Subject: Dressing table with folding mirror

Hello,

Our bedroom range needs a white painted vanity desk with drawers and a three-part mirror. Customers ask for one that shows the sides of the head. We expect to sell 3,000 a year.

It must fit a 1,200 mm alcove and stand no more than 600 mm out from the wall. Our stool, 400 mm wide and 450 mm high, has to slide into the kneehole. Allow 150 mm above the seat for thighs, and keep the work surface below 780 mm. The top should carry 35 kg with less than 2 mm of sag.

The drawers hold flat jewellery and make-up, and bottles 90 mm tall. With 3 kg inside, each should open with one finger, at 20 N or less, and come out at least 230 mm. An 80 N tug must not pull one out or break anything, but owners want to remove them for cleaning.

The middle glass should cover 900 to 1,300 mm above the floor. The side mirrors need 170 degrees of swing, must stay where they are put, and must pass 30 mm above the work surface. People steady themselves on mirrors, so allow 25 N at the top. A 25 kg child on an open drawer must not bring the desk over. Feet catch on rugs: allow 120 N sideways at one foot.

Two people carry it upstairs, so 42 kg at most. The desk body must pack less than 350 mm high. The buyer finishes it with a screwdriver, one hexagon key and a household drill. Spilt cosmetics must wipe off.

We are aiming at a works cost of 150 euros. The maker is a joinery shop that works in painted board. Its router has three axes and reaches a board only from above, and nobody there has time to fit drawers by hand. Metalwork is sent out.

Regards,
Purchasing, bedroom furniture

**Design reasoning**

**Fitting a sitter between stool and work surface**

The stool and thighs need 600 mm. I put the underside of the centre drawer's rail at 623 mm. Above it come a 20 mm rail, a 69 mm drawer opening, a 30 mm top rail and the 18 mm top, which makes 760 mm. A centre drawer as deep as the lower side drawers (116 mm opening) would raise the top to 807 mm, over the limit. So the centre drawer is shallow, and the bottles go into the pedestals.

Each pedestal has a shallow drawer over a deep one. The deep one gives 101 mm above its bottom board. The kneehole is 462 mm wide, or 440 mm between the moulded lips of the pedestal floors, against a 400 mm stool. With two 300 mm pedestals the case is 1,062 mm wide and the top 1,090 mm.

**A case made from frames**

Solid wood would need jointed panels that allow for movement. At 150 euros I choose MDF, routed and painted. The front is one 18 mm board with five openings. A front built from rails and stiles would save board, but it adds joints to glue and flush off, and every drawer gap would depend on them. The router leaves 3.5 mm inside corners and cuts the decorative V-grooves while the face is up.

Four 15 mm walls join this front to a similar rear frame, and a 3 mm back stops racking. Full shelves under the three upper drawers would add 1,002 x 436 x 18 mm of MDF, about 6 kg, and use up the mass margin. Narrow beech runners between the frames do the job instead.

The top spans 462 mm between the kneehole walls. With all 35 kg (343 N) in the middle, WL³/48EI = 1.0 mm with E at 3,000 MPa, even without help from the frames. Creep may treble that under a load left in place, but the frames' 30 mm top rails, glued underneath, make the section more than three times as stiff.

**Drawers that need no hand fitting**

Ball-bearing slides would take about 12.7 mm a side, narrowing a pedestal drawer by 22 mm, and five pairs are dear. Instead, each drawer's sides slide on 0.5 mm low-friction tape in the corners of the opening. A folded steel guide at the tail runs on a grooved centre runner. The front has a 1.5 mm gap all round.

The boxes are plywood with routed tongues and grooves, so the joints locate themselves. An open drawer wants to drop its front, so a taped beech kicker above holds the tail down.

A beech turn button inside the drawer's back stops it after 241 mm. It meets a cleat under the top or the heel of the runner above, both 110 mm long. At 90 mm they would let the drawer run to 261 mm, where I estimate a pull of 20.4 N, just over the limit. The button overlaps its stop by 9 mm and is pressed against the back's top edge, so its screw only has to keep it from tilting: an 80 N tug pulls it with about 80 x 5.5 / 14 = 31 N. A quarter turn lays it flat and frees the drawer.

The pulls are small zinc castings with a wire ring. At 15,000 a year, the tools for castings and guides are worth having.

**Holding the mirror up**

A 25 N push at the crown, 1,412 mm up, puts 16 Nm on the mirror's foot. Held only by screws through its plinth, with a lever of about 50 mm, it would pull about 330 N out of the 18 mm top.

Two beech supports behind the mirror do better. Each has two M6 bolts into the mirror frame and two into the rear frame, 77 mm apart. The most heavily loaded bolt sees 125 N, and it runs into a steel nut on the far side of the board. The bolts all take one 4 mm key. The support holes are 9 mm, to absorb variations in board and paint.

**Wings that clear the work surface**

The hinge pins stand upright, so a wing's weight has no lever to turn it. Tight pins are enough to hold the angle, and no stays are needed. Both wings fold over the middle glass together, so each must be under 218 mm wide; I take 200 mm.

A moulded plinth 37 mm high, plus 4 mm under the wing, lifts them 41 mm clear of the top. The plinth's bead overhangs its neck, which a router working from above cannot cut in one piece. I make a base and a cap and glue them together.

**Legs that come off**

Fixed legs would make the body 760 mm high in its carton. Without them it is 291 mm. Each turned beech leg carries an M8 hanger bolt and is screwed in by hand until its shoulder is tight.

With 120 N at the foot and the shoulder bearing about 22 mm from the axis, the bolt pulls 120 x 469 / 22 = 2.6 kN. I do not want that in an MDF floor held by screws in board edges. A 40 x 18 mm beech rail lies on each floor, under the outer wall, and carries the nuts of two legs. The front's outer stiles are 44 mm wide, which hides the rail from the front and keeps it clear of the drawers.

**Stopping it from going over**

An open drawer's face is 264 mm in front of the front feet, so a 25 kg child applies 65 Nm. I estimate that the free-standing desk tips at about 250 N on open, loaded drawers. The child alone weighs 245 N, so that is too little. Feet further forward would trip the sitter, and the 5 kg of ballast that the mass limit leaves would give little margin for a child who bounces.

A webbing strap therefore ties the rear frame to the wall. Its line passes 0.56 m from the front feet, so even if the desk's own weight gave no help, it would carry about 65 / 0.56 = 116 N. Its wall screw is reached through the kneehole.

**Processes and bought parts**

- MDF panels, frames and mouldings are routed. The walls are sawn and edge-bored.
- Legs are turned. Runners, kickers, rails and supports are beech strip, with one section along most of their length.
- Visible parts are sprayed before assembly with their glue faces masked.
- Glass, hinges, screws, nuts, dowels, glides, tape and strap are bought.

**Order of assembly**

1. Tape the front openings. Dowel walls, runners and kickers to the front frame, then add the rear frame with its nuts.
2. Fix the leg nuts to the rails and the rails to the floors. Screw the floors on from below, then glue on the top with its cleats.
3. Build the drawers at the bench and slide them in with their buttons flat. Fit the back and the strap.
4. Glaze the mirror frames. Screw the plinth to the centre frame and the hinges to the wings.
5. The buyer screws in the legs, bolts on the mirror, screws on the wings while they are folded forward, and fixes the strap.

**Check against the brief**

- Width and depth: met, 1,090 mm, and 515 mm from the wall including a 25 mm gap.
- Stool, thighs and work height: met, 440 mm, 623 mm and 760 mm.
- Top: met by calculation, 1.0 mm with the whole load in the middle.
- Bottles: met, 101 mm.
- Drawer travel and removal: met, 241 mm, and a quarter turn.
- Drawer force: met by calculation, 17 N at a friction of 0.2. Fully open, the loaded centre drawer has its 43 N acting 55 mm outside the sill, its ring pulled 48 mm above the sill and its tail 147 mm behind it. The tail presses on the kicker, 69 mm up, with (43 x 55 + 17 x 48 - 4 x 69) / 147 = 20 N, so the pull is 0.2 x (43 + 20 + 20) = 17 N. The deep drawers, whose rings sit higher above the sill, need about the same. The force is still to be tested.
- 80 N tug: the ring sees about 250 MPa, well within hard-drawn wire. The whole pull is to be tested.
- Middle glass: met, at full width from 847 to 1,324 mm, and higher at the centre.
- Wings: met for swing, about 188 degrees before a wing's back touches the wall, and for clearance, 41 mm. Whether they hold their angle after long use is to be tested.
- Mirror push: met by calculation, with 125 N at a bolt and 8 MPa in each support at its 9 mm hole, which beech takes easily. Free-standing, the desk tips backward at an estimated 40 N, so it must stand against a wall.
- Child on a drawer: whether the strap's screws and plug hold the 116 N is not shown. It depends on the wall, so plugs for solid and hollow walls must be chosen and pull-tested before release. The desk stays up only with the strap fixed. The tail then presses on its kicker with about 410 N, so the drawer's own survival is to be tested.
- Foot load: 12 MPa at the leg's neck and 4.5 MPa under its nut, both within what beech takes. The bolt's grip in the leg and the floor's joints to the case are to be tested. A leg nut lies partly under the outer wall and cannot be replaced, so it is screwed down.
- Mass: estimated at 37 kg, to be weighed.
- Packed height and buyer's tools: met, 291 mm, with one key, a screwdriver and a drill.
- Wipe-clean paint: to be tested.
- Cost: not costed. Board, bought parts, paint and shop hours must be priced against the 150 euros before release. MDF, the one-piece front and the wooden runners serve it.

design.py (build123d, millimetres) builds the pieces and their assembly, and ends with product, the parts list, where each made piece names the folder of its shop programs. Its other words: bodies: what moves as one, the first standing still; joins: how the copies of a body hold; joints: a tree, each at 0 in the pose drawn; stops: copies that meet at the end of a range; order: each copy with the way it comes from, and how far; show: about six seconds of the product at work; carries: the load of its use; yearly: how many are made in a year; spec: the ratings, loads, sizes and flows of such a product. Part 1 of 2:

FILE: design.py
"""Vanity desk with five drawers and a tri-fold mirror."""
from collections import namedtuple
from itertools import product as combinations
from math import asin, cos, degrees, radians

from build123d import *


# Boards
BOARD, WALL_T, THIN, FIT = 18, 15, 3, 0.2
# Top and pedestal floors
TOP_W, TOP_D, DESK_H = 1090, 490, 760
PLAN_R, NOSE_R, NOSE_STEP, UNDER_R = 14, 8, 2, 4  # corners and edge moulding
FLOOR_LIP = 11
# Case; heights count from the pedestal floors
CASE_W, CASE_H, KNEE_W, KNEE_H, OVERHANG = 1062, 255, 462, 136, 15
INNER_STILE, SIDE_OPENING = 20, 236
LOW_SILL, HIGH_SILL, DEEP_H, SHALLOW_H = 20, 156, 116, 69
CORNER_R, EASE_R, POST_R = 3.5, 1.5, 3
FLUTES, FLUTE_PITCH, FLUTE_DEPTH = 23, 44, 1.5  # V-grooves in the top rail
REAR_WINDOW = 240  # behind the wide drawer
DOWEL_D, DOWEL_L, FACE_HOLE, EDGE_HOLE = 6, 30, 13, 19
DOWEL_HEIGHTS, FIXING_PITCH = (40, 214), 146
# Wood screws: clearance hole, head and pilot for each diameter
CLEAR, HEAD, PILOT = {3: 3.3, 3.5: 4, 4: 4.5}, {3: 6, 3.5: 7, 4: 8}, {3: 2.1, 3.5: 2.5, 4: 2.8, 4.2: 3}
FLOOR_PILOT, CLEAT_PILOT, PLINTH_PILOT, BACKING_PILOT, HINGE_PILOT = 25, 11, 25, 10, 25
# Legs
LEG_X, LEG_YS, LEG_D = 510, (-203, 193), 52
GLIDE_D, GLIDE_H, GLIDE_WEB, GLIDE_PILOT = 20, 4, 3, 19
STUD_PILOT, STUD_DEPTH, STUD_OUT, STUD_L = 6, 62, 40, 100  # M8 hanger bolt
TeeNut = namedtuple("TeeNut", "m pitch barrel flange t h hole pcd screw")  # screw-on tee nuts for the legs and the mirror supports
LEG_NUT, CASE_NUT = TeeNut(8, 1.25, 10, 30, 1.8, 12, 10.5, 21, 3.5), TeeNut(6, 1, 8, 25, 1.5, 10, 8.5, 17.5, 3)
RAIL_W, RAIL_NOSE, HOUSING_R, TEE_SEAT, TEE_SINK = 40, 10, 6, 31, 2  # the leg rail, its housing in the front frame and its nuts' seats
# Drawers
GAP, PROUD, LEDGE = 1.5, 4, 2  # the front's gap, and its bevel
BOX_L, SIDE_T, BACK_T, BOTTOM_T, HEADROOM, SIDE_BEVEL = 376, 9, 12, 4, 1, 2
GROOVE_W, GROOVE_DEPTH, FRONT_GROOVE, NIB, BOTTOM_LIFT = 5, 4, 6, 5, 10.5  # grooves for the bottom and the lock joints
TAPE_T, TAPE_W, TAPE_LEG = 0.5, 16, 20  # glide tape
RUNNER_W, RUNNER_UP, RUNNER_DOWN, HEEL_DOWN, HEEL_L, REAR_HEEL_L = 22, 9, 8, 20, 110, 30
TRACK, TRACK_H = 4, 5  # the guide's lips have more headroom than the drawer, so the kicker takes a lean
CLEAT_H, CLEAT_SCREWS, KICKER_W, KICKER_ASIDE, KICKER_DOWELS = 30, (25, 65), 40, 48, (-10, 10)
GUIDE_T, GUIDE_R, GUIDE_L, GUIDE_W, GUIDE_DROP, GUIDE_MOUTH, GUIDE_LEAD = 1.5, 1.5, 14, 28, 8.5, 15, 2.5
TAB_W, TAB_H, TAB_R, SLOT_UP, SLOT_L = 21, 22, 3, 16, 6.5
STOP_W, STOP_T, STOP_HEAD, STOP_TAIL, STOP_DOWN, PAN_HEAD = 16, 9, 24, 32, 15, 6.6  # turn button
WAVE_T, WAVE_GAP = 0.5, 0.7  # a wave washer, squeezed to this gap, keeps the button as it is set
PENNY_D, PENNY_T = 16, 1.2  # M4 washers under the screws of pulls and strap
# Ring pulls
PLATE_D, PLATE_T, DOME_D, DOME_H, LUG_W, LUG_TOP, LUG_H = 36, 2.5, 25, 5.5, 12, 18, 5
STEM_D, STEM_L, STEM_HOLE, STEM_SEAT, PULL_HOLE, TAP_DEPTH, TAP_HOLE = 7.6, 9.5, 8, 8, 5, 10, 11.5  # M4
WIRE, RING_R, RING_KNEE, TRUNNION, RING_SPLIT, EYE = 2.5, 15.5, 5, 5.5, 0.4, 2.8
# Mirror
PLINTH_W, PLINTH_D, PLINTH_H, PLINTH_R = 472, 62, 25, 16
STEP_H, OVOLO_H, OVOLO_IN, STEP_R, NECK_IN, COVE_R = 8, 13, 4, 3, 13, 5
CAP_IN, CAP_T, CAP_R = 6, 12, 5
FRAME_T, FRAME_EASE, SIGHT_R = 15, 2, 10
CENTRE_W, CENTRE_H, SHOULDER_H, CENTRE_MEMBER = 436, 615, 558, 40
WING_W, WING_H, WING_MEMBER, WING_LIFT = 200, 555, 37, 4
OGEE = ((40, 0), (140, -20), (WING_W, -38))  # along the wing, and down from its top
GLASS_T, GLASS_SEAT, GLASS_REBATE, GLASS_GAP, BACKING_IN, SCREW_IN = 3, 3.5, 7, 1.5, 8, 19
PLINTH_SCREW_PITCH = 140
SUPPORT_X, SUPPORT_W, SUPPORT_END, BOLT_HOLE, INSERT_HOLE, INSERT_DEPTH = 201, 30, 22, 7, 9, 12  # M6
FLOAT_HOLE = 9  # in the supports: takes up the boards and paint between case and mirror
CASE_BOLTS, FRAME_BOLTS, WASHER_T = (158, 235), (40, 330), 1.6
HINGE_HEIGHTS, HINGE_L, KNUCKLE, FINIAL = (89, 466), 65, 6.5, 12
LEAF_T, LEAF_W, HINGE_PIN, HINGE_PROUD, HINGE_ROW = 1.5, 16, 3.5, 1, (-22, 0, 22)
WING_BACK, WING_SHUT = -12, 180.5  # from flat: the leaves meet behind, the frames in front
# Wall strap
STRAP_W, STRAP_T, STRAP_DROP, STRAP_EYE, STRAP_UP, WALL_GAP = 20, 1.2, 160, 4.5, 240, 25
WING_ANGLE, RING_UP, AJAR = {-1: 76, 1: 51}, 186, 10

BACK_Y, FRONT_Y = TOP_D / 2, OVERHANG - TOP_D / 2
TOP_Z = DESK_H - BOARD
CASE_Z = TOP_Z - CASE_H
LEG_TOP = CASE_Z - BOARD
INSIDE_FRONT, INSIDE_REAR = FRONT_Y + BOARD, BACK_Y - THIN - BOARD
WALL_L, WALL_Y = INSIDE_REAR - INSIDE_FRONT, (INSIDE_REAR + INSIDE_FRONT) / 2
WALL_XS = [s * x for s in (-1, 1) for x in ((KNEE_W + WALL_T) / 2, (CASE_W - WALL_T) / 2)]
FIXINGS = (-FIXING_PITCH, 0, FIXING_PITCH)
FLOOR_X, FLOOR_W, FLOOR_D = (CASE_W + KNEE_W) / 4, (CASE_W - KNEE_W) / 2 + 2 * FLOOR_LIP, BACK_Y - FRONT_Y + FLOOR_LIP
MIRROR_Z = DESK_H + PLINTH_H + CAP_T
PIVOT_X, LEAF_HOLE = (CENTRE_W + KNUCKLE) / 2, FRAME_T / 2 + HINGE_PROUD
KNEE_ANGLE = degrees(asin(TRUNNION / (RING_R - RING_KNEE)))
EYE_Y = (RING_R - RING_KNEE) * cos(radians(KNEE_ANGLE)) + RING_KNEE
DOWEL_SHIFT = (EDGE_HOLE - FACE_HOLE) / 2
TRAVEL = BOX_L - PROUD - BACK_T - STOP_T - HEEL_L
REBATE, TONGUE_T, TONGUE_L = GROOVE_W + NIB, GROOVE_W - FIT, GROOVE_DEPTH - FIT
SIDE_L, RAIL_L = REBATE + BOX_L + NIB, WALL_L + RAIL_NOSE - FIT

Size = namedtuple("Size", "w h")  # of a drawer's opening
WIDE, SHALLOW, DEEP = Size(KNEE_W, SHALLOW_H), Size(SIDE_OPENING, SHALLOW_H), Size(SIDE_OPENING, DEEP_H)
Drawer = namedtuple("Drawer", "name size x sill out ring")
SIDE_X = (KNEE_W + SIDE_OPENING) / 2 + INNER_STILE
DRAWERS = [Drawer("centre", WIDE, 0, HIGH_SILL, 0, 0),
           Drawer("upper left", SHALLOW, -SIDE_X, HIGH_SILL, AJAR, 0), Drawer("upper right", SHALLOW, SIDE_X, HIGH_SILL, 0, RING_UP),
           Drawer("lower left", DEEP, -SIDE_X, LOW_SILL, 0, 0), Drawer("lower right", DEEP, SIDE_X, LOW_SILL, 0, 0)]

# Hole patterns, each in its piece's own x and y
KICKERS = [(d.x - KICKER_ASIDE, d.sill + d.size.h + TAPE_T + BOARD / 2) for d in DRAWERS]
FRAME_DOWELS = [*combinations(WALL_XS, DOWEL_HEIGHTS), *[(d.x, d.sill - HEEL_DOWN / 2) for d in DRAWERS], *[(x + k, y) for x, y in KICKERS for k in KICKER_DOWELS]]
TOP_DOWELS = [(x, WALL_Y + y - BACK_Y) for x in WALL_XS for y in FIXINGS]
CLEAT_XS = [d.x for d in DRAWERS[:3]]
TOP_PILOTS = [(x, INSIDE_FRONT + y - BACK_Y) for x in CLEAT_XS for y in CLEAT_SCREWS]
FLOOR_SCREWS = [(x - FLOOR_X, WALL_Y + y - BACK_Y) for x in WALL_XS[2:] for y in FIXINGS]
RAIL_NUTS, RAIL_SCREWS = [(0, y) for y in LEG_YS], [(WALL_XS[-1] - LEG_X, WALL_Y + y) for y in FIXINGS]
STRAP_SCREW = [(0, STRAP_UP)]
CASE_NUTS = [*combinations((-SUPPORT_X, SUPPORT_X), CASE_BOLTS)]
FRAME_INSERTS = [*combinations((-SUPPORT_X, SUPPORT_X), FRAME_BOLTS)]
BOLT_ZS = [CASE_Z + h for h in CASE_BOLTS] + [MIRROR_Z + h for h in FRAME_BOLTS]
SUPPORT_HOLES = [(0, z - BOLT_ZS[0] + SUPPORT_END) for z in BOLT_ZS]
SUPPORT_L = SUPPORT_HOLES[-1][1] + SUPPORT_END
PLINTH_SCREWS = [(k * PLINTH_SCREW_PITCH, -THIN - FRAME_T / 2) for k in (-1, 0, 1)]
HINGE_SCREWS = [h + z for h in HINGE_HEIGHTS for z in HINGE_ROW]
BACK_SCREWS = [(s * x, y) for s in (-1, 1) for x, ys in ((505, (10, 127, 240)), (290, (10, 240)), (241, (10, 127)), (90, (146, 240))) for y in ys]
CENTRE_SCREWS = [(s * x, y) for s in (-1, 1) for x, y in ((70, SCREW_IN), (70, 590), *[(CENTRE_W / 2 - SCREW_IN, y) for y in (150, 380, 540)])]
WING_SCREWS = [(100, SCREW_IN), (100, 528), *combinations((SCREW_IN, WING_W - SCREW_IN), (40, 270, 503))]

CENTRED, STANDING, HANGING = Align.CENTER, (Align.CENTER, Align.CENTER, Align.MIN), (Align.CENTER, Align.CENTER, Align.MAX)
ON_EDGE = (Align.CENTER, Align.MIN, Align.MIN)


def holes(points, z, d, depth=None):
    with Locations(*[(x, y, z) for x, y in points]):
        Hole(d / 2, depth)


def screw_holes(points, z, d, way=1):
    """Countersunk from above (way 1) or below (way -1)."""
    with Locations(*[Location((x, y, z), (90 - 90 * way, 0, 0)) for x, y in points]):
        CounterSinkHole(CLEAR[d] / 2, HEAD[d] / 2, counter_sink_angle=90)


def edge_holes(points, way, d, depth):
    with Locations(*[Plane(p, z_dir=way) for p in points]):
        Hole(d / 2, depth)


def handed(points, hand):
    return [(hand * x, y) for x, y in points]


def nut_screws(nut, centres):
    return [(x + place.position.X, y + place.position.Y) for x, y in centres for place in PolarLocations(nut.pcd / 2, 3, 90)]


LEG_NUT_SCREWS, CASE_NUT_SCREWS = nut_screws(LEG_NUT, RAIL_NUTS), nut_screws(CASE_NUT, CASE_NUTS)


# ---------------------------------------------------------------- case
def plan(width, depth, radius, inset=0):
    """A board seen from above: its straight rear edge lies on the x axis."""
    with BuildSketch() as board:
        Rectangle(width - 2 * inset, depth - inset, align=(CENTRED, Align.MAX))
        fillet(board.vertices().group_by(Axis.Y)[0], radius - inset)
    return board.sketch


def show_edges(shape, level):
    """The edges along the front and both ends, at one level."""
    return [e for e in shape.edges().filter_by(Plane.XY).group_by(Axis.Z)[level] if e.center().Y < -1]


def moulded_board(width, depth):
    with BuildPart() as board:
        extrude(plan(width, depth, PLAN_R), BOARD - NOSE_STEP)
        fillet(show_edges(board, -1), NOSE_R)
        fillet(show_edges(board, 0), UNDER_R)
        extrude(plan(width, depth, PLAN_R, NOSE_R), BOARD)
    return board.part


def make_top():
    with BuildPart() as top:
        add(moulded_board(TOP_W, TOP_D))
        holes(TOP_DOWELS, 0, DOWEL_D, FACE_HOLE)
        holes(TOP_PILOTS, 0, PILOT[3.5], CLEAT_PILOT)
    return top.part


def leg_holes(hand):
    return [(hand * (LEG_X - FLOOR_X), y - BACK_Y) for y in LEG_YS]


def make_floor(hand):
    with BuildPart() as floor:
        add(moulded_board(FLOOR_W, FLOOR_D))
        screw_holes(FLOOR_SCREWS, 0, 4, -1)
        holes(leg_holes(hand), BOARD, LEG_NUT.hole)
    return floor.part


def make_leg_rail(hand):  # lies between floor and outer wall, and carries the nuts of two legs
    with BuildPart() as rail:
        with Locations((hand * ((CASE_W - RAIL_W) / 2 - LEG_X), INSIDE_REAR - RAIL_L)):
            Box(RAIL_W, RAIL_L, BOARD, align=ON_EDGE)
        holes(RAIL_NUTS, BOARD, LEG_NUT.hole)
        holes(RAIL_NUTS, BOARD, TEE_SEAT, TEE_SINK)
        holes(LEG_NUT_SCREWS, BOARD, PILOT[LEG_NUT.screw])
        holes(handed(RAIL_SCREWS, hand), BOARD, CLEAR[4])
    return rail.part


def case_outline():
    with BuildSketch() as outline:
        Rectangle(CASE_W, CASE_H, align=(CENTRED, Align.MIN))
        RectangleRounded(KNEE_W, 2 * KNEE_H, CORNER_R, mode=Mode.SUBTRACT)
    return outline.sketch


def case_frame(centre_opening):
    with BuildSketch() as frame:
        add(case_outline())
        for d in DRAWERS:
            with Locations((d.x, d.sill + d.size.h / 2)):
                RectangleRounded(d.size.w if d.x else centre_opening, d.size.h, CORNER_R, mode=Mode.SUBTRACT)
    return frame.sketch


def make_front_frame():
    with BuildPart() as frame:
        extrude(case_frame(KNEE_W), BOARD)
        seen = frame.edges().group_by(Axis.Z)[-1].filter_by_position(Axis.Y, 1, CASE_H - 1)
        fillet(seen.filter_by_position(Axis.X, 1 - CASE_W / 2, CASE_W / 2 - 1), EASE_R)
        posts = frame.edges().group_by(Axis.Z)[-1].sort_by(Axis.X)
        fillet([posts[0], posts[-1]], POST_R)
        with BuildSketch(Plane.XZ.offset(-CASE_H)):
            with Locations((0, BOARD)), GridLocations(FLUTE_PITCH, 0, FLUTES, 1):
                RegularPolygon(FLUTE_DEPTH, 4)
        extrude(amount=CASE_H - HIGH_SILL - SHALLOW_H + 1, mode=Mode.SUBTRACT)
        with BuildSketch(), GridLocations(CASE_W, 0, 2, 1):  # housings for the leg rails
            RectangleRounded(2 * (RAIL_W + HOUSING_R), 2 * BOARD, HOUSING_R)
        extrude(amount=RAIL_NOSE, mode=Mode.SUBTRACT)
        holes(FRAME_DOWELS, 0, DOWEL_D, FACE_HOLE)
    return frame.part


def make_rear_frame():
    with BuildPart() as frame:
        extrude(case_frame(REAR_WINDOW), BOARD)
        holes(FRAME_DOWELS, BOARD, DOWEL_D, FACE_HOLE)
        holes(CASE_NUTS, BOARD, CASE_NUT.hole)
        holes(BACK_SCREWS + CASE_NUT_SCREWS, BOARD, PILOT[3])
        holes(STRAP_SCREW, BOARD, PILOT[4.2])
    return frame.part


def make_back():
    with BuildPart() as back:
        extrude(case_outline(), THIN)
        screw_holes(BACK_SCREWS, 0, 3, -1)
        holes(CASE_NUTS, THIN, BOLT_HOLE)
        holes(STRAP_SCREW, THIN, STRAP_EYE)
    return back.part


def make_wall(foot=0):
    """An outer wall's foot stands on its leg rail."""
    with BuildPart() as wall:
        with Locations((0, foot)):
            Box(WALL_L, CASE_H - foot, WALL_T, align=(CENTRED, Align.MIN, CENTRED))
        edge_holes([(s * WALL_L / 2, y, 0) for s in (-1, 1) for y in DOWEL_HEIGHTS], (1, 0, 0), DOWEL_D, EDGE_HOLE)
        edge_holes([(x, CASE_H, 0) for x in FIXINGS], (0, 1, 0), DOWEL_D, EDGE_HOLE)
        edge_holes([(x, foot, 0) for x in FIXINGS], (0, 1, 0), PILOT[4], FLOOR_PILOT)
    return wall.part


def make_runner():  # its noses lie on the sills; the front heel stops the drawer below
    with BuildPart() as runner:
        with BuildSketch(Plane.YZ):
            Rectangle(RUNNER_W, RUNNER_UP, align=(CENTRED, Align.MIN))
            with GridLocations(RUNNER_W - TRACK, 0, 2, 1):
                Rectangle(TRACK, TRACK_H, align=(CENTRED, Align.MIN), mode=Mode.SUBTRACT)
        extrude(amount=WALL_L / 2 + PROUD, both=True)
        Box(WALL_L, RUNNER_W, HEEL_DOWN, align=HANGING)
        with Locations(((HEEL_L - REAR_HEEL_L) / 2, 0, -RUNNER_DOWN)):
            Box(WALL_L - HEEL_L - REAR_HEEL_L, RUNNER_W, HEEL_DOWN, align=HANGING, mode=Mode.SUBTRACT)
        edge_holes([(s * WALL_L / 2, 0, -HEEL_DOWN / 2) for s in (-1, 1)], (1, 0, 0), DOWEL_D, EDGE_HOLE)
    return runner.part


def make_kicker():  # holds down the tail of an open drawer
    with BuildPart() as kicker:
        Box(KICKER_W, WALL_L, BOARD)
        edge_holes([(x, s * WALL_L / 2, 0) for x in KICKER_DOWELS for s in (-1, 1)], (0, 1, 0), DOWEL_D, EDGE_HOLE)
    return kicker.part


def make_cleat():  # ties the top to the front frame and stops an upper drawer
    with BuildPart() as cleat:
        Box(RUNNER_W, HEEL_L, CLEAT_H, align=ON_EDGE)
        screw_holes([(0, y) for y in CLEAT_SCREWS], 0, 3.5, -1)
    return cleat.part


def leg_profile():
    """Radius and height, from the foot up."""
    r = LEG_D / 2
    with BuildSketch() as profile:
        with BuildLine():
            Polyline((0, GLIDE_H), (17.5, GLIDE_H), (20, 25))  # foot
            ThreePointArc((20, 25), (24, 31), (20.5, 37))  # ring
            shaft = ThreePointArc((20.5, 37), (24.5, 210), (r, 350))
            TangentArc((r, 350), (22.5, 378), tangent=shaft % 1)  # shoulder
            Polyline((22.5, 378), (20.5, 380), (16.5, 389))  # neck
            ThreePointArc((16.5, 389), (r, 409), (19, 427))  # ball
            Polyline((19, 427), (25, 456), (25, LEG_TOP), (0, LEG_TOP), (0, GLIDE_H))  # collar
        make_face()
        fillet([v for v in profile.vertices() if round(v.Y) in (25, 37, 380, 427)], 1.6)
        fillet([v for v in profile.vertices() if round(v.Y) == 389], 3)
    return profile.sketch


def make_leg():
    with BuildPart() as leg:
        with BuildSketch(Plane.XZ):
            add(leg_profile())
        revolve()
        holes([(0, 0)], LEG_TOP, STUD_PILOT, STUD_DEPTH)
        holes([(0, 0)], GLIDE_H, PILOT[3], GLIDE_PILOT)
    return leg.part


# ---------------------------------------------------------------- drawers: y counts from the sill, z points at the sitter
def end_cuts(width, length, z, depth):
    """Takes so much off both ends of a board, from z upward."""
    with Locations((0, 0, z)), GridLocations(width - length, 0, 2, 1):
        Box(length, DEEP_H, depth, align=ON_EDGE, mode=Mode.SUBTRACT)


def front_outline(size):
    with BuildSketch() as outline, Locations((0, size.h / 2)):
        RectangleRounded(size.w - 2 * GAP, size.h - 2 * GAP, CORNER_R - GAP)
    return outline.sketch


def make_front(size):
    w, h = size.w - 2 * GAP, size.h - 2 * GAP
    with BuildPart() as front:
        extrude(front_outline(size), BOARD - PROUD)
        with BuildSketch(Plane.XY.offset(BOARD - PROUD)), Locations((0, size.h / 2)):
            Rectangle(w - 2 * LEDGE, h - 2 * LEDGE)
        extrude(amount=PROUD, taper=45)
        end_cuts(w, SIDE_T - TONGUE_L, 0, TONGUE_T)  # lock joint: a tongue, and a slot for the side's nib
        end_cuts(w, SIDE_T, TONGUE_T, REBATE - TONGUE_T)
        with Locations((0, BOTTOM_LIFT)):
            Box(w, GROOVE_W, FRONT_GROOVE, align=ON_EDGE, mode=Mode.SUBTRACT)
        holes([(0, size.h / 2)], BOARD, PULL_HOLE)
        holes([(0, size.h / 2)], BOARD, STEM_HOLE, STEM_SEAT)
    return front.part


def make_side(size):  # its bevel leads it into the opening and clears the corners
    with BuildPart() as side:
        with Locations((0, TAPE_T)):
            Box(SIDE_L, size.h - HEADROOM - TAPE_T, SIDE_T, align=ON_EDGE)
        chamfer(side.edges().group_by(Axis.Z)[0], SIDE_BEVEL)
        with BuildSketch(Plane.XY.offset(SIDE_T)):
            with Locations((0, BOTTOM_LIFT)):
                Rectangle(SIDE_L, GROOVE_W, align=(CENTRED, Align.MIN))
            with GridLocations(SIDE_L - 2 * NIB - GROOVE_W, 0, 2, 1):
                Rectangle(GROOVE_W, size.h, align=(CENTRED, Align.MIN))
        extrude(amount=-GROOVE_DEPTH, mode=Mode.SUBTRACT)
    return side.part


def back_pilots(size):
    """For the guide, the stop, and the screw whose head ends the stop's quarter turn."""
    aside = (STOP_W + PAN_HEAD) / 2
    return [(0, BOTTOM_LIFT + SLOT_UP), (0, size.h - STOP_DOWN), (aside, size.h - STOP_DOWN - aside)]

def make_drawer_back(size):  # its tongues slide down the sides' grooves until it stands on the bottom
    w = size.w - 2 * (GAP + SIDE_T - TONGUE_L)
    with BuildPart() as back:
        with Locations((0, BOTTOM_LIFT + BOTTOM_T)):
            Box(w, size.h - HEADROOM - BOTTOM_LIFT - BOTTOM_T, BACK_T, align=ON_EDGE)
        end_cuts(w, TONGUE_L, TONGUE_T, BACK_T)
        holes(back_pilots(size), BACK_T, PILOT[3.5])
    return back.part


def make_bottom(size):
    with BuildPart() as bottom:
        with Locations((0, GUIDE_R + 0.5)):
            Box(size.w - 2 * (GAP + SIDE_T - TONGUE_L), BOX_L + FRONT_GROOVE - GUIDE_R - 1, BOTTOM_T, align=ON_EDGE)
    return bottom.part

def make_guide():  # its lips run in the runner's grooves
    t, r, neck = GUIDE_T, GUIDE_R, GUIDE_R + GUIDE_T
    with BuildPart() as guide:
        with BuildSketch(Plane.XY.offset(neck)), Locations((0, -GUIDE_DROP / 2)):
            RectangleRounded(GUIDE_W, GUIDE_DROP, r + t)
            RectangleRounded(GUIDE_W - 2 * t, GUIDE_DROP - 2 * t, r, mode=Mode.SUBTRACT)
            Rectangle(GUIDE_MOUTH, GUIDE_DROP, align=(CENTRED, Align.MAX), mode=Mode.SUBTRACT)
        extrude(amount=GUIDE_L)
        chamfer(guide.edges().filter_by(Axis.Y).group_by(Axis.Z)[0].sort_by_distance((0, -GUIDE_DROP, neck))[:2], GUIDE_LEAD)
        with BuildSketch(Plane.YZ) as tab:
            Polygon((-t, -t), (TAB_H, -t), (TAB_H, 0), (0, 0), (0, neck), (-t, neck), align=None)
            fillet(tab.vertices().sort_by_distance((0, 0, 0))[0], r)
            fillet(tab.vertices().sort_by_distance((-t, -t, 0))[0], r + t)
        extrude(amount=TAB_W / 2, both=True)
        fillet(guide.edges().filter_by(Axis.Z).group_by(Axis.Y)[-1], TAB_R)
        with BuildSketch(), Locations((0, SLOT_UP)):
            SlotOverall(SLOT_L, CLEAR[3.5])
        extrude(amount=-t, mode=Mode.SUBTRACT)
    return guide.part


def make_stop():  # a turn button inside the back: flat, it lets the drawer out; slack, its tail swings it upright
    with BuildPart() as stop:
        with Locations((0, -STOP_TAIL)):
            Box(STOP_W, STOP_HEAD + STOP_TAIL, STOP_T, align=ON_EDGE)
        Hole(CLEAR[3.5] / 2)
    return stop.part


def make_pull_plate():
    with BuildPart() as plate:
        Cone(PLATE_D / 2, PLATE_D / 2 - 0.08, PLATE_T, align=STANDING)
        fillet(plate.edges().sort_by(Axis.Z)[-1], 1.5)
        Cone(STEM_HOLE / 2 + 0.2, STEM_HOLE / 2, PLATE_T, align=STANDING, mode=Mode.SUBTRACT)
    return plate.part


def rosette():
    """The face of the pull's post: a ribbed dome with a beaded button, and the lug for the ring."""
    with BuildPart() as face:
        with BuildSketch(Plane.XZ) as dome:
            Polygon((0, 0), (DOME_D / 2, 0), (DOME_D / 2 - 0.08, 2), (7, 4), (0, 4), align=None)
            fillet(dome.vertices().sort_by_distance((DOME_D / 2, 2, 0))[0], 1)
        revolve()
        with Locations((0, 0, DOME_H - 4)):
            Sphere(4, arc_size1=0, align=STANDING)
        with Locations((0, 0, 3.7)), PolarLocations(4.9, 8):
            Sphere(1.3, arc_size1=0, align=STANDING)
        with BuildSketch(), PolarLocations(10, 13, start_angle=135, angular_range=270, endpoint=True):
            Rectangle(3.6, 1.8)
        extrude(amount=3.7, taper=5)
        with BuildPart() as lug:
            with BuildSketch(), Locations((0, LUG_TOP)):
                Rectangle(LUG_W, 8, align=(CENTRED, Align.MAX))
            extrude(amount=LUG_H, taper=4)
            fillet(lug.edges().filter_by_position(Axis.Z, 1, LUG_H), 1.5)
    return face.part


def make_pull_post(tapped=True):
    with BuildPart() as post:
        add(rosette())
        with BuildSketch(Plane.XZ) as hollow:  # cored from behind
            Polygon((STEM_D / 2, 0), (10.5, 0), (7, 2), (STEM_D / 2 + 0.1, 2), align=None)
            fillet(hollow.vertices().group_by(Axis.Y)[-1], 0.8)
        revolve(mode=Mode.SUBTRACT)
        Cone(STEM_D / 2 - 0.2, STEM_D / 2, STEM_L, align=HANGING)
        with BuildSketch(Plane.YZ), Locations((EYE_Y, EYE / 2)):  # the eye, which the plate closes
            Circle(EYE / 2)
            Trapezoid(EYE + 0.1, EYE / 2, 88, align=(CENTRED, Align.MAX))
        extrude(amount=LUG_W / 2, both=True, mode=Mode.SUBTRACT)
        if tapped:
            holes([(0, 0)], -STEM_L, 4, TAP_DEPTH)
            holes([(0, 0)], -STEM_L, 3.3, TAP_HOLE)
    return post.part


def make_ring():
    """Its two straight ends lie on the x axis."""
    with BuildPart() as ring:
        with BuildLine() as wire:
            run = Line((RING_SPLIT / 2, 0), (TRUNNION, 0))
            for radius, angle in ((RING_KNEE, KNEE_ANGLE), (RING_R, 180 - KNEE_ANGLE), (RING_R, 180 - KNEE_ANGLE), (RING_KNEE, KNEE_ANGLE)):
                run = JernArc(run @ 1, run % 1, radius, -angle)
            Line(run @ 1, (-RING_SPLIT / 2, 0))
        with BuildSketch(Plane.YZ.offset(RING_SPLIT / 2)):
            Circle(WIRE / 2)
        sweep(path=wire.wire())
    return ring.part


# ---------------------------------------------------------------- mirror
def make_plinth():
    with BuildPart() as plinth:
        for inset, height in ((0, STEP_H), (OVOLO_IN, OVOLO_H)):
            extrude(plan(PLINTH_W, PLINTH_D, PLINTH_R, inset), height)
            fillet(show_edges(plinth, -1), STEP_R)
        extrude(plan(PLINTH_W, PLINTH_D, PLINTH_R, NECK_IN), PLINTH_H)
        fillet([e for e in plinth.faces().filter_by(Plane.XY).sort_by(Axis.Z)[-2].edges() if e.distance_to(plinth.faces().sort_by(Axis.Z)[-1]) < PLINTH_H - OVOLO_H + 0.01 and e.center().Y < -1], COVE_R)
        screw_holes(PLINTH_SCREWS, 0, 4, -1)
    return plinth.part


def make_plinth_cap():
    with BuildPart() as cap:
        extrude(plan(PLINTH_W, PLINTH_D, PLINTH_R, CAP_IN), CAP_T)
        fillet(show_edges(cap, 0) + show_edges(cap, -1), CAP_R)
        holes(PLINTH_SCREWS, CAP_T, CLEAR[4])
    return cap.part


def centre_outline():
    x = CENTRE_W / 2
    with BuildSketch() as outline:
        with BuildLine():
            Polyline((-x, SHOULDER_H), (-x, 0), (x, 0), (x, SHOULDER_H))
            ThreePointArc((x, SHOULDER_H), (0, CENTRE_H), (-x, SHOULDER_H))
        make_face()
    return outline.sketch


def wing_outline(hand):
    """The hinged edge lies on the y axis."""
    crest, waist, tip = [(hand * x, WING_H + y) for x, y in OGEE]
    with BuildSketch() as outline:
        with BuildLine():
            Polyline(tip, (hand * WING_W, 0), (0, 0), (0, WING_H), crest)
            fall = TangentArc(crest, waist, tangent=(hand, 0))
            TangentArc(waist, tip, tangent=fall % 1)
        make_face()
    return outline.sketch


def inside(outline, inset, radius):
    """The outline moved inward, with round corners."""
    with BuildSketch() as inner:
        add(outline)
        offset(amount=-inset - radius)
        offset(amount=radius)
    return inner.sketch


def sight(outline, member, wider=0):
    return inside(outline, member - wider, SIGHT_R + wider)


def mirror_frame(outline, member, screws):
    with BuildPart() as frame:
        with BuildSketch():
            add(outline)
            add(sight(outline, member), mode=Mode.SUBTRACT)
        extrude(amount=FRAME_T)
        fillet(frame.edges().group_by(Axis.Z)[-1], FRAME_EASE)
        extrude(sight(outline, member, GLASS_REBATE), GLASS_SEAT, dir=(0, 0, 1), mode=Mode.SUBTRACT)
        holes(screws, 0, PILOT[3], BACKING_PILOT)
    return frame.part


def make_centre_frame():
    with BuildPart() as frame:
        add(mirror_frame(centre_outline(), CENTRE_MEMBER, CENTRE_SCREWS))
        holes(FRAME_INSERTS, 0, INSERT_HOLE, INSERT_DEPTH)
        edge_holes([(s * CENTRE_W / 2, y, FRAME_T / 2) for s in (-1, 1) for y in HINGE_SCREWS], (1, 0, 0), PILOT[3], HINGE_PILOT)
        edge_holes([(x, 0, FRAME_T / 2) for x, _ in PLINTH_SCREWS], (0, 1, 0), PILOT[4], PLINTH_PILOT)
    return frame.part


def make_wing_frame(hand):
    with BuildPart() as frame:
        add(mirror_frame(wing_outline(hand), WING_MEMBER, handed(WING_SCREWS, hand)))
        edge_holes([(0, y - WING_LIFT, FRAME_T / 2) for y in HINGE_SCREWS], (1, 0, 0), PILOT[3], HINGE_PILOT)
    return frame.part


def make_backing(outline, screws, bolts=()):
    with BuildPart() as backing:
        extrude(inside(outline, BACKING_IN, SIGHT_R), THIN, dir=(0, 0, 1))
        screw_holes(screws, 0, 3, -1)
        if bolts:
            holes(bolts, 0, BOLT_HOLE)
    return backing.part


def make_support():
    with BuildPart() as support:
        Box(SUPPORT_W, SUPPORT_L, BOARD, align=ON_EDGE)
        holes(SUPPORT_HOLES, BOARD, FLOAT_HOLE)
    return support.part


# ---------------------------------------------------------------- bought parts
def make_pane(outline, member):
    with BuildPart() as pane:
        extrude(Pos(0, 0, GLASS_SEAT) * sight(outline, member, GLASS_REBATE - GLASS_GAP), GLASS_T, dir=(0, 0, -1))
    return pane.part


def turned(*profile):
    with BuildPart() as part:
        with BuildSketch(Plane.XZ):
            Polygon(*profile, align=None)
        revolve()
    return part.part


def finial():
    with BuildPart() as tip:
        add(turned((0, 0), (KNUCKLE / 2, 0), (KNUCKLE / 2, 1.5), (1.5, 3), (1.5, FINIAL - 3), (0, FINIAL)))
        with Locations((0, 0, FINIAL / 2)):
            Sphere(2.8)
    return tip.part


def make_leaf(side):
    """The left leaf (side -1) has the two end knuckles and the lower finial; the right one has the middle knuckle. All are curled tight on the pin."""
    third = HINGE_L / 3
    knuckles = [(0, third - 0.2)] if side > 0 else [(-third, third), (third, third)]
    with BuildPart() as leaf:
        with Locations((side * (KNUCKLE - LEAF_T) / 2, LEAF_W)):
            Box(LEAF_T, LEAF_W - KNUCKLE / 2 - 0.2, HINGE_L, align=(CENTRED, Align.MAX, CENTRED))
        for z, length in knuckles:
            with Locations((side * (KNUCKLE - LEAF_T) / 2, 0, z)):
                Box(LEAF_T, KNUCKLE, length, align=(CENTRED, Align.MIN, CENTRED))
            with Locations((0, 0, z)):
                Cylinder(KNUCKLE / 2, length)
        Hole(HINGE_PIN / 2 - 0.01)
        with Locations(*[Plane((side * (KNUCKLE / 2 - LEAF_T), LEAF_HOLE, z), z_dir=(-side, 0, 0)) for z in HINGE_ROW]):
            CounterSinkHole(CLEAR[3] / 2, HEAD[3] / 2, counter_sink_angle=90)
        if side < 0:
            with Locations(Location((0, 0, -HINGE_L / 2), (180, 0, 0))):
                add(finial())
    return leaf.part


def make_hinge_pin():
    with BuildPart() as pin:
        with Locations((0, 0, HINGE_L / 2)):
            Cylinder(HINGE_PIN / 2, HINGE_L - 2, align=HANGING)
            add(finial())
    return pin.part


def make_wood_screw(d, length):
    return turned((0, 0), (d, 0), (d / 2, -d / 2), (d / 2, 1.2 * d - length), (0.1, -length), (0, -length))


def make_pan_screw(d, length, head, high, point):
    return turned((0, high), (head / 3, high), (head / 2, high / 2), (head / 2, 0), (d / 2, 0), (d / 2, point - length), (max(d / 2 - point, 0.35), -length), (0, -length))


def make_bolt(length):
    with BuildPart() as bolt:
        add(turned((0, 2), (5.7, 2), (7.25, 1.1), (7.25, 0), (3, 0), (3, 0.6 - length), (2.4, -length), (0, -length)))
        with BuildSketch(Plane.XY.offset(2)):
            RegularPolygon(2, 6, major_radius=False)
        extrude(amount=-2.6, mode=Mode.SUBTRACT)
    return bolt.part


def make_washer(bore, outside, t=WASHER_T):
    return turned((bore / 2, 0), (outside / 2, 0), (outside / 2, t), (bore / 2, t))


def make_insert():
    with BuildPart() as insert:
        add(turned((3, -10), (5, -10), (6, -9), (6, 0), (3, 0)))
        with BuildSketch():
            RegularPolygon(3.1, 6, major_radius=False)
        extrude(amount=-4, mode=Mode.SUBTRACT)
    return insert.part


def make_hanger_bolt():
    tip = STUD_OUT - STUD_L
    return turned((0, tip), (4, tip + 7), (4, STUD_OUT - 0.75), (3.25, STUD_OUT), (0, STUD_OUT))


def make_tee_nut(n):
    with BuildPart() as nut:
        add(turned((n.m / 2, n.t - n.h), (n.barrel / 2, n.t - n.h), (n.barrel / 2, 0), (n.flange / 2, 0), (n.flange / 2, n.t), (n.m / 2, n.t)))
        screw_holes(nut_screws(n, [(0, 0)]), n.t, n.screw)
    return nut.part


def make_dowel():  # without its flutes
    with BuildPart() as dowel:
        Cylinder(DOWEL_D / 2, DOWEL_L)
        chamfer(dowel.edges().filter_by(GeomType.CIRCLE), 1)
    return dowel.part


def make_glide():
    return turned((1.65, 0), (1.65, 1.35 - GLIDE_WEB), (3, -GLIDE_WEB), (3, -GLIDE_H), (GLIDE_D / 2 - 2, -GLIDE_H), (GLIDE_D / 2, -1), (GLIDE_D / 2, 0))


def make_sill_tape():  # pressed into a lower corner of an opening: it carries the drawer's side and centres it
    with BuildPart() as tape:
        with BuildSketch(), Locations((TAPE_LEG, TAPE_LEG)):
            RectangleRounded(2 * TAPE_LEG, 2 * TAPE_LEG, CORNER_R)
            RectangleRounded(2 * (TAPE_LEG - TAPE_T), 2 * (TAPE_LEG - TAPE_T), CORNER_R - TAPE_T, mode=Mode.SUBTRACT)
            Rectangle(TAPE_LEG, TAPE_LEG, align=Align.MAX, mode=Mode.INTERSECT)
        extrude(amount=TAPE_W / 2, both=True)
    return tape.part


def make_kicker_tape():
    with BuildPart() as tape:
        Box(TAPE_W, WALL_L, TAPE_T, align=HANGING)
    return tape.part


def make_strap():  # against tipping: from the rear frame down to the wall, where a driver reaches through the kneehole
    end, low = STRAP_W / 2 + 2, WALL_GAP - STRAP_T
    run = [(end, 0), (-end, 0), (end - STRAP_DROP, low), (-end - STRAP_DROP, low)]
    with BuildPart() as strap:
        with BuildSketch(Plane.YZ):
            Polygon(*run, *[(y, z + STRAP_T) for y, z in reversed(run)], align=None)
        extrude(amount=STRAP_W / 2, both=True)
        holes([(0, 0), (0, -STRAP_DROP)], 0, STRAP_EYE)
    return strap.part


# ---------------------------------------------------------------- assembly
UPRIGHT, OVER, HANDS = Rot(90, 0, 0), Rot(180, 0, 0), (-1, 1)
top_at = Pos(0, BACK_Y, TOP_Z)
floor_at = {s: Pos(s * FLOOR_X, BACK_Y, LEG_TOP) for s in HANDS}
front_at, rear_at = Pos(0, INSIDE_FRONT, CASE_Z) * UPRIGHT, Pos(0, BACK_Y - THIN, CASE_Z) * UPRIGHT
leg_at = [Pos(x, y) for x, y in combinations((-LEG_X, LEG_X), LEG_YS)]
rail_at = {s: Pos(s * LEG_X, 0, CASE_Z) for s in HANDS}
wall_at = [Pos(x, WALL_Y, CASE_Z) * Rot(90, 90, 0) for x in WALL_XS]
strap_at = Pos(0, BACK_Y, CASE_Z + STRAP_UP) * UPRIGHT * Rot(0, 180, 0)
eye_at = [strap_at * Pos(0, 0, STRAP_T), strap_at * Pos(0, -STRAP_DROP, WALL_GAP - STRAP_T) * OVER]
centre_at = Pos(0, BACK_Y - THIN, MIRROR_Z) * UPRIGHT
bolt_at = [Pos(s * SUPPORT_X, BACK_Y + BOARD, z) * Rot(-90, 0, 0) for z in BOLT_ZS for s in HANDS]
pivot_at = {s: Pos(s * PIVOT_X, BACK_Y - THIN - FRAME_T - HINGE_PROUD, MIRROR_Z) for s in HANDS}
swung_at = {s: pivot_at[s] * Rot(0, 0, -s * WING_ANGLE[s]) for s in HANDS}
wing_at = {s: swung_at[s] * Pos(s * KNUCKLE / 2, FRAME_T + HINGE_PROUD, WING_LIFT) * UPRIGHT for s in HANDS}
leaf_at = {side: [(swung_at if s == side else pivot_at)[s] * Pos(0, 0, h) for s in HANDS for h in HINGE_HEIGHTS] for side in HANDS}


def drawer_at(d):
    return Pos(d.x, FRONT_Y - PROUD + BOARD - d.out, CASE_Z + d.sill) * UPRIGHT


def side_at(d, s):
    return drawer_at(d) * Pos(s * (d.size.w / 2 - GAP), 0, REBATE - SIDE_L / 2) * Rot(0, -s * 90, 0)


def tail_at(d, x=0, y=0):
    return drawer_at(d) * Pos(x, y, -BOX_L)


def stop_at(d, pilot=1):
    return tail_at(d, *back_pilots(d.size)[pilot]) * Pos(0, 0, BACK_T)


def pull_at(d):
    return drawer_at(d) * Pos(0, d.size.h / 2, BOARD)


def ring_at(d):
    return pull_at(d) * Pos(0, EYE_Y, PLATE_T + EYE / 2) * Rot(-d.ring, 0, 0)


def copies(piece, places):
    return [place * piece for place in places]


if __name__ == "__main__":
    assembly = Compound(children=[
        top_at * make_top(),  # Top-1
        front_at * make_front_frame(),  # Front frame-1
        rear_at * make_rear_frame(),  # Rear frame-1
        rear_at * Pos(0, 0, -THIN) * make_back(),  # Back-1
        *copies(make_wall(), wall_at[::2]),  # Wall
        *copies(make_wall(BOARD), wall_at[1::2]),  # Outer wall
        floor_at[-1] * make_floor(-1),  # Left floor-1
        floor_at[1] * make_floor(1),  # Right floor-1
        rail_at[-1] * make_leg_rail(-1),  # Left leg rail-1
        rail_at[1] * make_leg_rail(1),  # Right leg rail-1
        *copies(make_runner(), [Pos(d.x, WALL_Y, CASE_Z + d.sill) * Rot(0, 0, 90) for d in DRAWERS]),  # Runner
        *copies(make_kicker(), [Pos(x, WALL_Y, CASE_Z + h) for x, h in KICKERS]),  # Kicker
        *copies(make_kicker_tape(), [Pos(x, WALL_Y, CASE_Z + h - BOARD / 2) for x, h in KICKERS]),  # Kicker tape
        *copies(make_sill_tape(), [front_at * Pos(d.x + s * d.size.w / 2, d.sill, TAPE_W / 2) * Rot(0, 90 + 90 * s, 0) for d in DRAWERS for s in HANDS]),  # Sill tape
        *copies(make_cleat(), [Pos(x, INSIDE_FRONT, TOP_Z - CLEAT_H) for x in CLEAT_XS]),  # Cleat
        *copies(make_dowel(), [at * Pos(*p, z) for at, points, z in ((front_at, FRAME_DOWELS, -DOWEL_SHIFT), (rear_at, FRAME_DOWELS, BOARD + DOWEL_SHIFT), (top_at, TOP_DOWELS, -DOWEL_SHIFT)) for p in points]),  # Dowel
        *copies(make_wood_screw(4, 40), [floor_at[s] * Pos(p) * OVER for s in HANDS for p in FLOOR_SCREWS if s * p[0] < 0]),  # Floor screw
        *copies(make_wood_screw(4, 60), [floor_at[s] * Pos(p) * OVER for s in HANDS for p in FLOOR_SCREWS if s * p[0] > 0]),  # Rail screw

        *copies(make_wood_screw(3.5, 40), [top_at * Pos(*p, -CLEAT_H) * OVER for p in TOP_PILOTS]),  # Cleat screw
        *copies(make_wood_screw(3, 16), [rear_at * Pos(*p, -THIN) * OVER for p in BACK_SCREWS]),  # Back screw
        *copies(make_leg(), leg_at),  # Leg
        *copies(make_hanger_bolt(), [at * Pos(0, 0, LEG_TOP) for at in leg_at]),  # Hanger bolt

        *copies(make_tee_nut(LEG_NUT), [at * Pos(0, 0, CASE_Z + BOARD - TEE_SINK) for at in leg_at]),  # Leg nut
        *copies(make_wood_screw(3.5, 16), [rail_at[s] * Pos(*p, BOARD - TEE_SINK + LEG_NUT.t) for s in HANDS for p in LEG_NUT_SCREWS]),  # Leg nut screw
        *copies(make_glide(), [at * Pos(0, 0, GLIDE_H) for at in leg_at]),  # Glide
        *copies(make_wood_screw(3, 20), [at * Pos(0, 0, GLIDE_H - GLIDE_WEB) * OVER for at in leg_at]),  # Glide screw
        drawer_at(DRAWERS[0]) * make_front(WIDE),  # Wide front-1
        *copies(make_front(SHALLOW), map(drawer_at, DRAWERS[1:3])),  # Shallow front
        *copies(make_front(DEEP), map(drawer_at, DRAWERS[3:])),  # Deep front
        *copies(make_side(SHALLOW), [side_at(d, s) for d in DRAWERS[:3] for s in HANDS]),  # Shallow side
        *copies(make_side(DEEP), [side_at(d, s) for d in DRAWERS[3:] for s in HANDS]),  # Deep side
        tail_at(DRAWERS[0]) * make_drawer_back(WIDE),  # Wide back-1
        *copies(make_drawer_back(SHALLOW), map(tail_at, DRAWERS[1:3])),  # Shallow back
        *copies(make_drawer_back(DEEP), map(tail_at, DRAWERS[3:])),  # Deep back
        tail_at(DRAWERS[0], 0, BOTTOM_LIFT + BOTTOM_T) * UPRIGHT * make_bottom(WIDE),  # Wide bottom-1
        *copies(make_bottom(SHALLOW), [tail_at(d, 0, BOTTOM_LIFT + BOTTOM_T) * UPRIGHT for d in DRAWERS[1:]]),  # Narrow bottom
        *copies(make_guide(), [tail_at(d, 0, BOTTOM_LIFT) for d in DRAWERS]),  # Guide
        *copies(make_pan_screw(3.5, 9.5, PAN_HEAD, 2.9, 2.8), [tail_at(d, *back_pilots(d.size)[0]) * OVER * Pos(0, 0, GUIDE_T) for d in DRAWERS]),  # Guide screw
        *copies(make_stop(), map(stop_at, DRAWERS)),  # Stop
        *copies(make_washer(4.3, 9, WAVE_T), [stop_at(d) * Pos(0, 0, STOP_T) for d in DRAWERS]),  # Friction washer
        *copies(make_pan_screw(3.5, 19, PAN_HEAD, 2.9, 2.8), [stop_at(d) * Pos(0, 0, STOP_T + WAVE_GAP) for d in DRAWERS]),  # Stop screw
        *copies(make_pan_screw(3.5, 9.5, PAN_HEAD, 2.9, 2.8), [stop_at(d, 2) for d in DRAWERS]),  # Limit screw
        *copies(make_washer(4.3, PENNY_D, PENNY_T), [pull_at(d) * Pos(0, 0, -BOARD) * OVER for d in DRAWERS] + eye_at),  # Penny washer
        *copies(make_pull_plate(), map(pull_at, DRAWERS)),  # Pull plate
        *copies(make_pull_post(), [pull_at(d) * Pos(0, 0, PLATE_T) for d in DRAWERS]),  # Pull post
        *copies(make_ring(), map(ring_at, DRAWERS)),  # Ring
        *copies(make_pan_screw(4, 20, 8, 3.1, 0.5), [pull_at(d) * Pos(0, 0, -BOARD - PENNY_T) * OVER for d in DRAWERS]),  # Pull screw
        Pos(0, BACK_Y, DESK_H) * make_plinth(),  # Plinth-1
        Pos(0, BACK_Y, DESK_H + PLINTH_H) * make_plinth_cap(),  # Plinth cap-1
        *copies(make_wood_screw(4, 60), [Pos(0, BACK_Y, DESK_H) * Pos(p) * OVER for p in PLINTH_SCREWS]),  # Plinth screw
        centre_at * make_centre_frame(),  # Centre frame-1
        centre_at * make_pane(centre_outline(), CENTRE_MEMBER),  # Centre pane-1
        centre_at * Pos(0, 0, -THIN) * make_backing(centre_outline(), CENTRE_SCREWS, FRAME_INSERTS),  # Centre backing-1
        wing_at[-1] * make_wing_frame(-1),  # Left wing frame-1
        wing_at[-1] * make_pane(wing_outline(-1), WING_MEMBER),  # Left pane-1
        wing_at[-1] * Pos(0, 0, -THIN) * make_backing(wing_outline(-1), handed(WING_SCREWS, -1)),  # Left backing-1
        wing_at[1] * make_wing_frame(1),  # Right wing frame-1
        wing_at[1] * make_pane(wing_outline(1), WING_MEMBER),  # Right pane-1
        wing_at[1] * Pos(0, 0, -THIN) * make_backing(wing_outline(1), WING_SCREWS),  # Right backing-1
        *copies(make_wood_screw(3, 12), [centre_at * Pos(*p, -THIN) * OVER for p in CENTRE_SCREWS] + [wing_at[s] * Pos(*p, -THIN) * OVER for s in HANDS for p in handed(WING_SCREWS, s)]),  # Backing screw
        *copies(make_leaf(-1), leaf_at[-1]),  # Outer leaf
        *copies(make_leaf(1), leaf_at[1]),  # Inner leaf
        *copies(make_hinge_pin(), leaf_at[-1]),  # Hinge pin
        *copies(make_wood_screw(3, 25), [at * Pos(s * (KNUCKLE / 2 - LEAF_T), LEAF_HOLE, z) * Rot(0, -s * 90, 0) for s in HANDS for at in leaf_at[s] for z in HINGE_ROW]),  # Hinge screw
        *copies(make_support(), [Pos(s * SUPPORT_X, BACK_Y + BOARD, BOLT_ZS[0] - SUPPORT_END) * UPRIGHT for s in HANDS]),  # Support
        *copies(make_tee_nut(CASE_NUT), [rear_at * Pos(*p, BOARD) for p in CASE_NUTS]),  # Support nut
        *copies(make_wood_screw(3, 16), [rear_at * Pos(*p, BOARD + CASE_NUT.t) for p in CASE_NUT_SCREWS]),  # Support nut screw
        *copies(make_insert(), [centre_at * Pos(p) * OVER for p in FRAME_INSERTS]),  # Insert
        *copies(make_washer(6.4, 18), bolt_at),  # Washer
        *copies(make_washer(6.1, 11.8), [at * Pos(0, 0, WASHER_T) for at in bolt_at]),  # Spring washer
        *copies(make_bolt(50), [at * Pos(0, 0, 2 * WASHER_T) for at in bolt_at[:4]]),  # Case bolt
        *copies(make_bolt(35), [at * Pos(0, 0, 2 * WASHER_T) for at in bolt_at[4:]]),  # Bolt
        strap_at * make_strap(),  # Wall strap-1
        eye_at[0] * Pos(0, 0, PENNY_T) * make_pan_screw(4.2, 22, 8, 3.5, 3.4),  # Strap screw-1
        eye_at[1] * Pos(0, 0, PENNY_T) * make_pan_screw(4.2, 50, 8, 3.5, 3.4),  # Wall screw-1
        eye_at[1] * Pos(0, 0, -STRAP_T) * OVER * make_washer(PILOT[4.2], 6, 40),  # Wall plug-1
    ])


def named(piece, first, last=None):
    """Copies first to last of a piece, or the first so many."""
    return [f"{piece}-{n}" for n in (range(first, last + 1) if last else range(1, first + 1))]


def put(names, way, travel):
    return {"put": names, "from": way, "travel": travel}


def made(material, finish, *names):
    return {name: {"folder": name.lower().replace(" ", "_"), "material": material, "finish": finish} for name in names}


def bought(name, material, finish, **more):
    return {"bought": name, "material": material, "finish": finish, **more}


def thread(male, d, pitch, start, end):
    return [{"male": male, "d": d, "pitch": pitch, "from": [0, 0, start], "to": [0, 0, end]}]


UP, DOWN, FORE, AFT = [0, 0, 1], [0, 0, -1], [0, -1, 0], [0, 1, 0]
WHITE, ANTIQUE = "#f4f1ea paint", "blackened steel"
HINGE = "butt hinge 65 x 32 x 1.5, finial tips, driven pin, antique steel"
TAPE = "self-adhesive UHMW-PE drawer glide tape 16 x 0.5"
walls, floors, rails = ["Wall-1", "Outer wall-1", "Wall-2", "Outer wall-2"], ["Left floor-1", "Right floor-1"], ["Left leg rail-1", "Right leg rail-1"]
runners, kickers = named("Runner", 5), named("Kicker", 5)
fronts, backs = [[f"Wide {p}-1", *named(f"Shallow {p}", 2), *named(f"Deep {p}", 2)] for p in ("front", "back")]
sides, bottoms = named("Shallow side", 6) + named("Deep side", 4), ["Wide bottom-1", *named("Narrow bottom", 4)]
dowelled = [wall for wall in walls for _ in DOWEL_HEIGHTS] + runners + [kicker for kicker in kickers for _ in KICKER_DOWELS]
dowelled = [(b, frame) for frame in ("Front frame-1", "Rear frame-1") for b in dowelled] + [(wall, "Top-1") for wall in walls for _ in FIXINGS]
dowels, per_frame = named("Dowel", len(dowelled)), len(FRAME_DOWELS)

bodies, joints, stops, drawer_steps, wing_steps = {"desk": []}, [], [], [], []
glued = [*dict.fromkeys(dowelled), *[(dowel, b) for dowel, pair in zip(dowels, dowelled) for b in pair],
         *combinations(("Top-1", *floors, *rails), ("Front frame-1", "Rear frame-1")),
         *zip(walls[::2], floors), *zip(walls[1::2], rails), *zip(rails, floors), *combinations(named("Cleat", 3), ("Top-1", "Front frame-1")),
         *combinations(named("Sill tape", 10), ["Front frame-1"]), *zip(named("Kicker tape", 5), kickers), ("Plinth-1", "Plinth cap-1"),
         ("Centre pane-1", "Centre frame-1"), ("Left pane-1", "Left wing frame-1"), ("Right pane-1", "Right wing frame-1")]  # panes lie on neutral silicone, whose film is not drawn

for n, (d, front, back, bottom, catch) in enumerate(zip(DRAWERS, fronts, backs, bottoms, named("Cleat", 3) + runners[1:3]), 1):
    drawer, pair = f"{d.name} drawer", sides[2 * n - 2:2 * n]
    guide, guide_screw, stop, wave, stop_screw, limit, plate, post, ring, pull_washer, pull_screw = [
        f"{p}-{n}" for p in ("Guide", "Guide screw", "Stop", "Friction washer", "Stop screw", "Limit screw", "Pull plate", "Pull post", "Ring", "Penny washer", "Pull screw")]
    bodies |= {drawer: [front, back, bottom, *pair, guide, guide_screw, wave, stop_screw, limit, plate, post, pull_washer, pull_screw], f"{d.name} ring": [ring], f"{d.name} stop": [stop]}
    glued += [*combinations(pair, (front, back, bottom)), (bottom, front), (bottom, back)]
    joints += [{"name": drawer, "type": "slide", "on": "desk", "moves": drawer, "at": (tail_at(d, 0, RUNNER_UP)).position, "axis": FORE, "range": [-d.out, TRAVEL - d.out]},
               {"name": f"{d.name} ring", "type": "hinge", "on": drawer, "moves": f"{d.name} ring", "at": ring_at(d).position, "axis": [-1, 0, 0], "range": [-d.ring, RING_UP - d.ring], "holds_by": "hand"},
               {"name": f"{d.name} stop", "type": "hinge", "on": drawer, "moves": f"{d.name} stop", "at": stop_at(d).position, "axis": AFT, "range": [0, 90], "holds_by": [wave, stop]}]
    stops += [{"joint": drawer, "at": -d.out, "between": [front, f"Runner-{n}"]}, {"joint": drawer, "at": TRAVEL - d.out, "between": [stop, catch]},
              *[{"joint": f"{d.name} stop", "at": angle, "between": [stop, limit]} for angle in (0, 90)]]
    drawer_steps += [{"group": drawer, "steps": [{"put": [front]}, put(pair[:1], [-1, 0, 0], 20), put(pair[1:], [1, 0, 0], 20), put([bottom], AFT, 400), put([back], UP, DEEP_H),
                                                 put([guide], AFT, 40), put([guide_screw], AFT, 15), put([limit], FORE, 15), put([stop], FORE, 15), put([wave], FORE, 5), put([stop_screw], FORE, 25),
                                                 put([plate], FORE, 10), put([ring], FORE, 20), put([post], FORE, 20), put([pull_washer], AFT, 10), put([pull_screw], AFT, 25)]},
                     put([f"@{drawer}"], FORE, 420)]  # with its stop turned flat
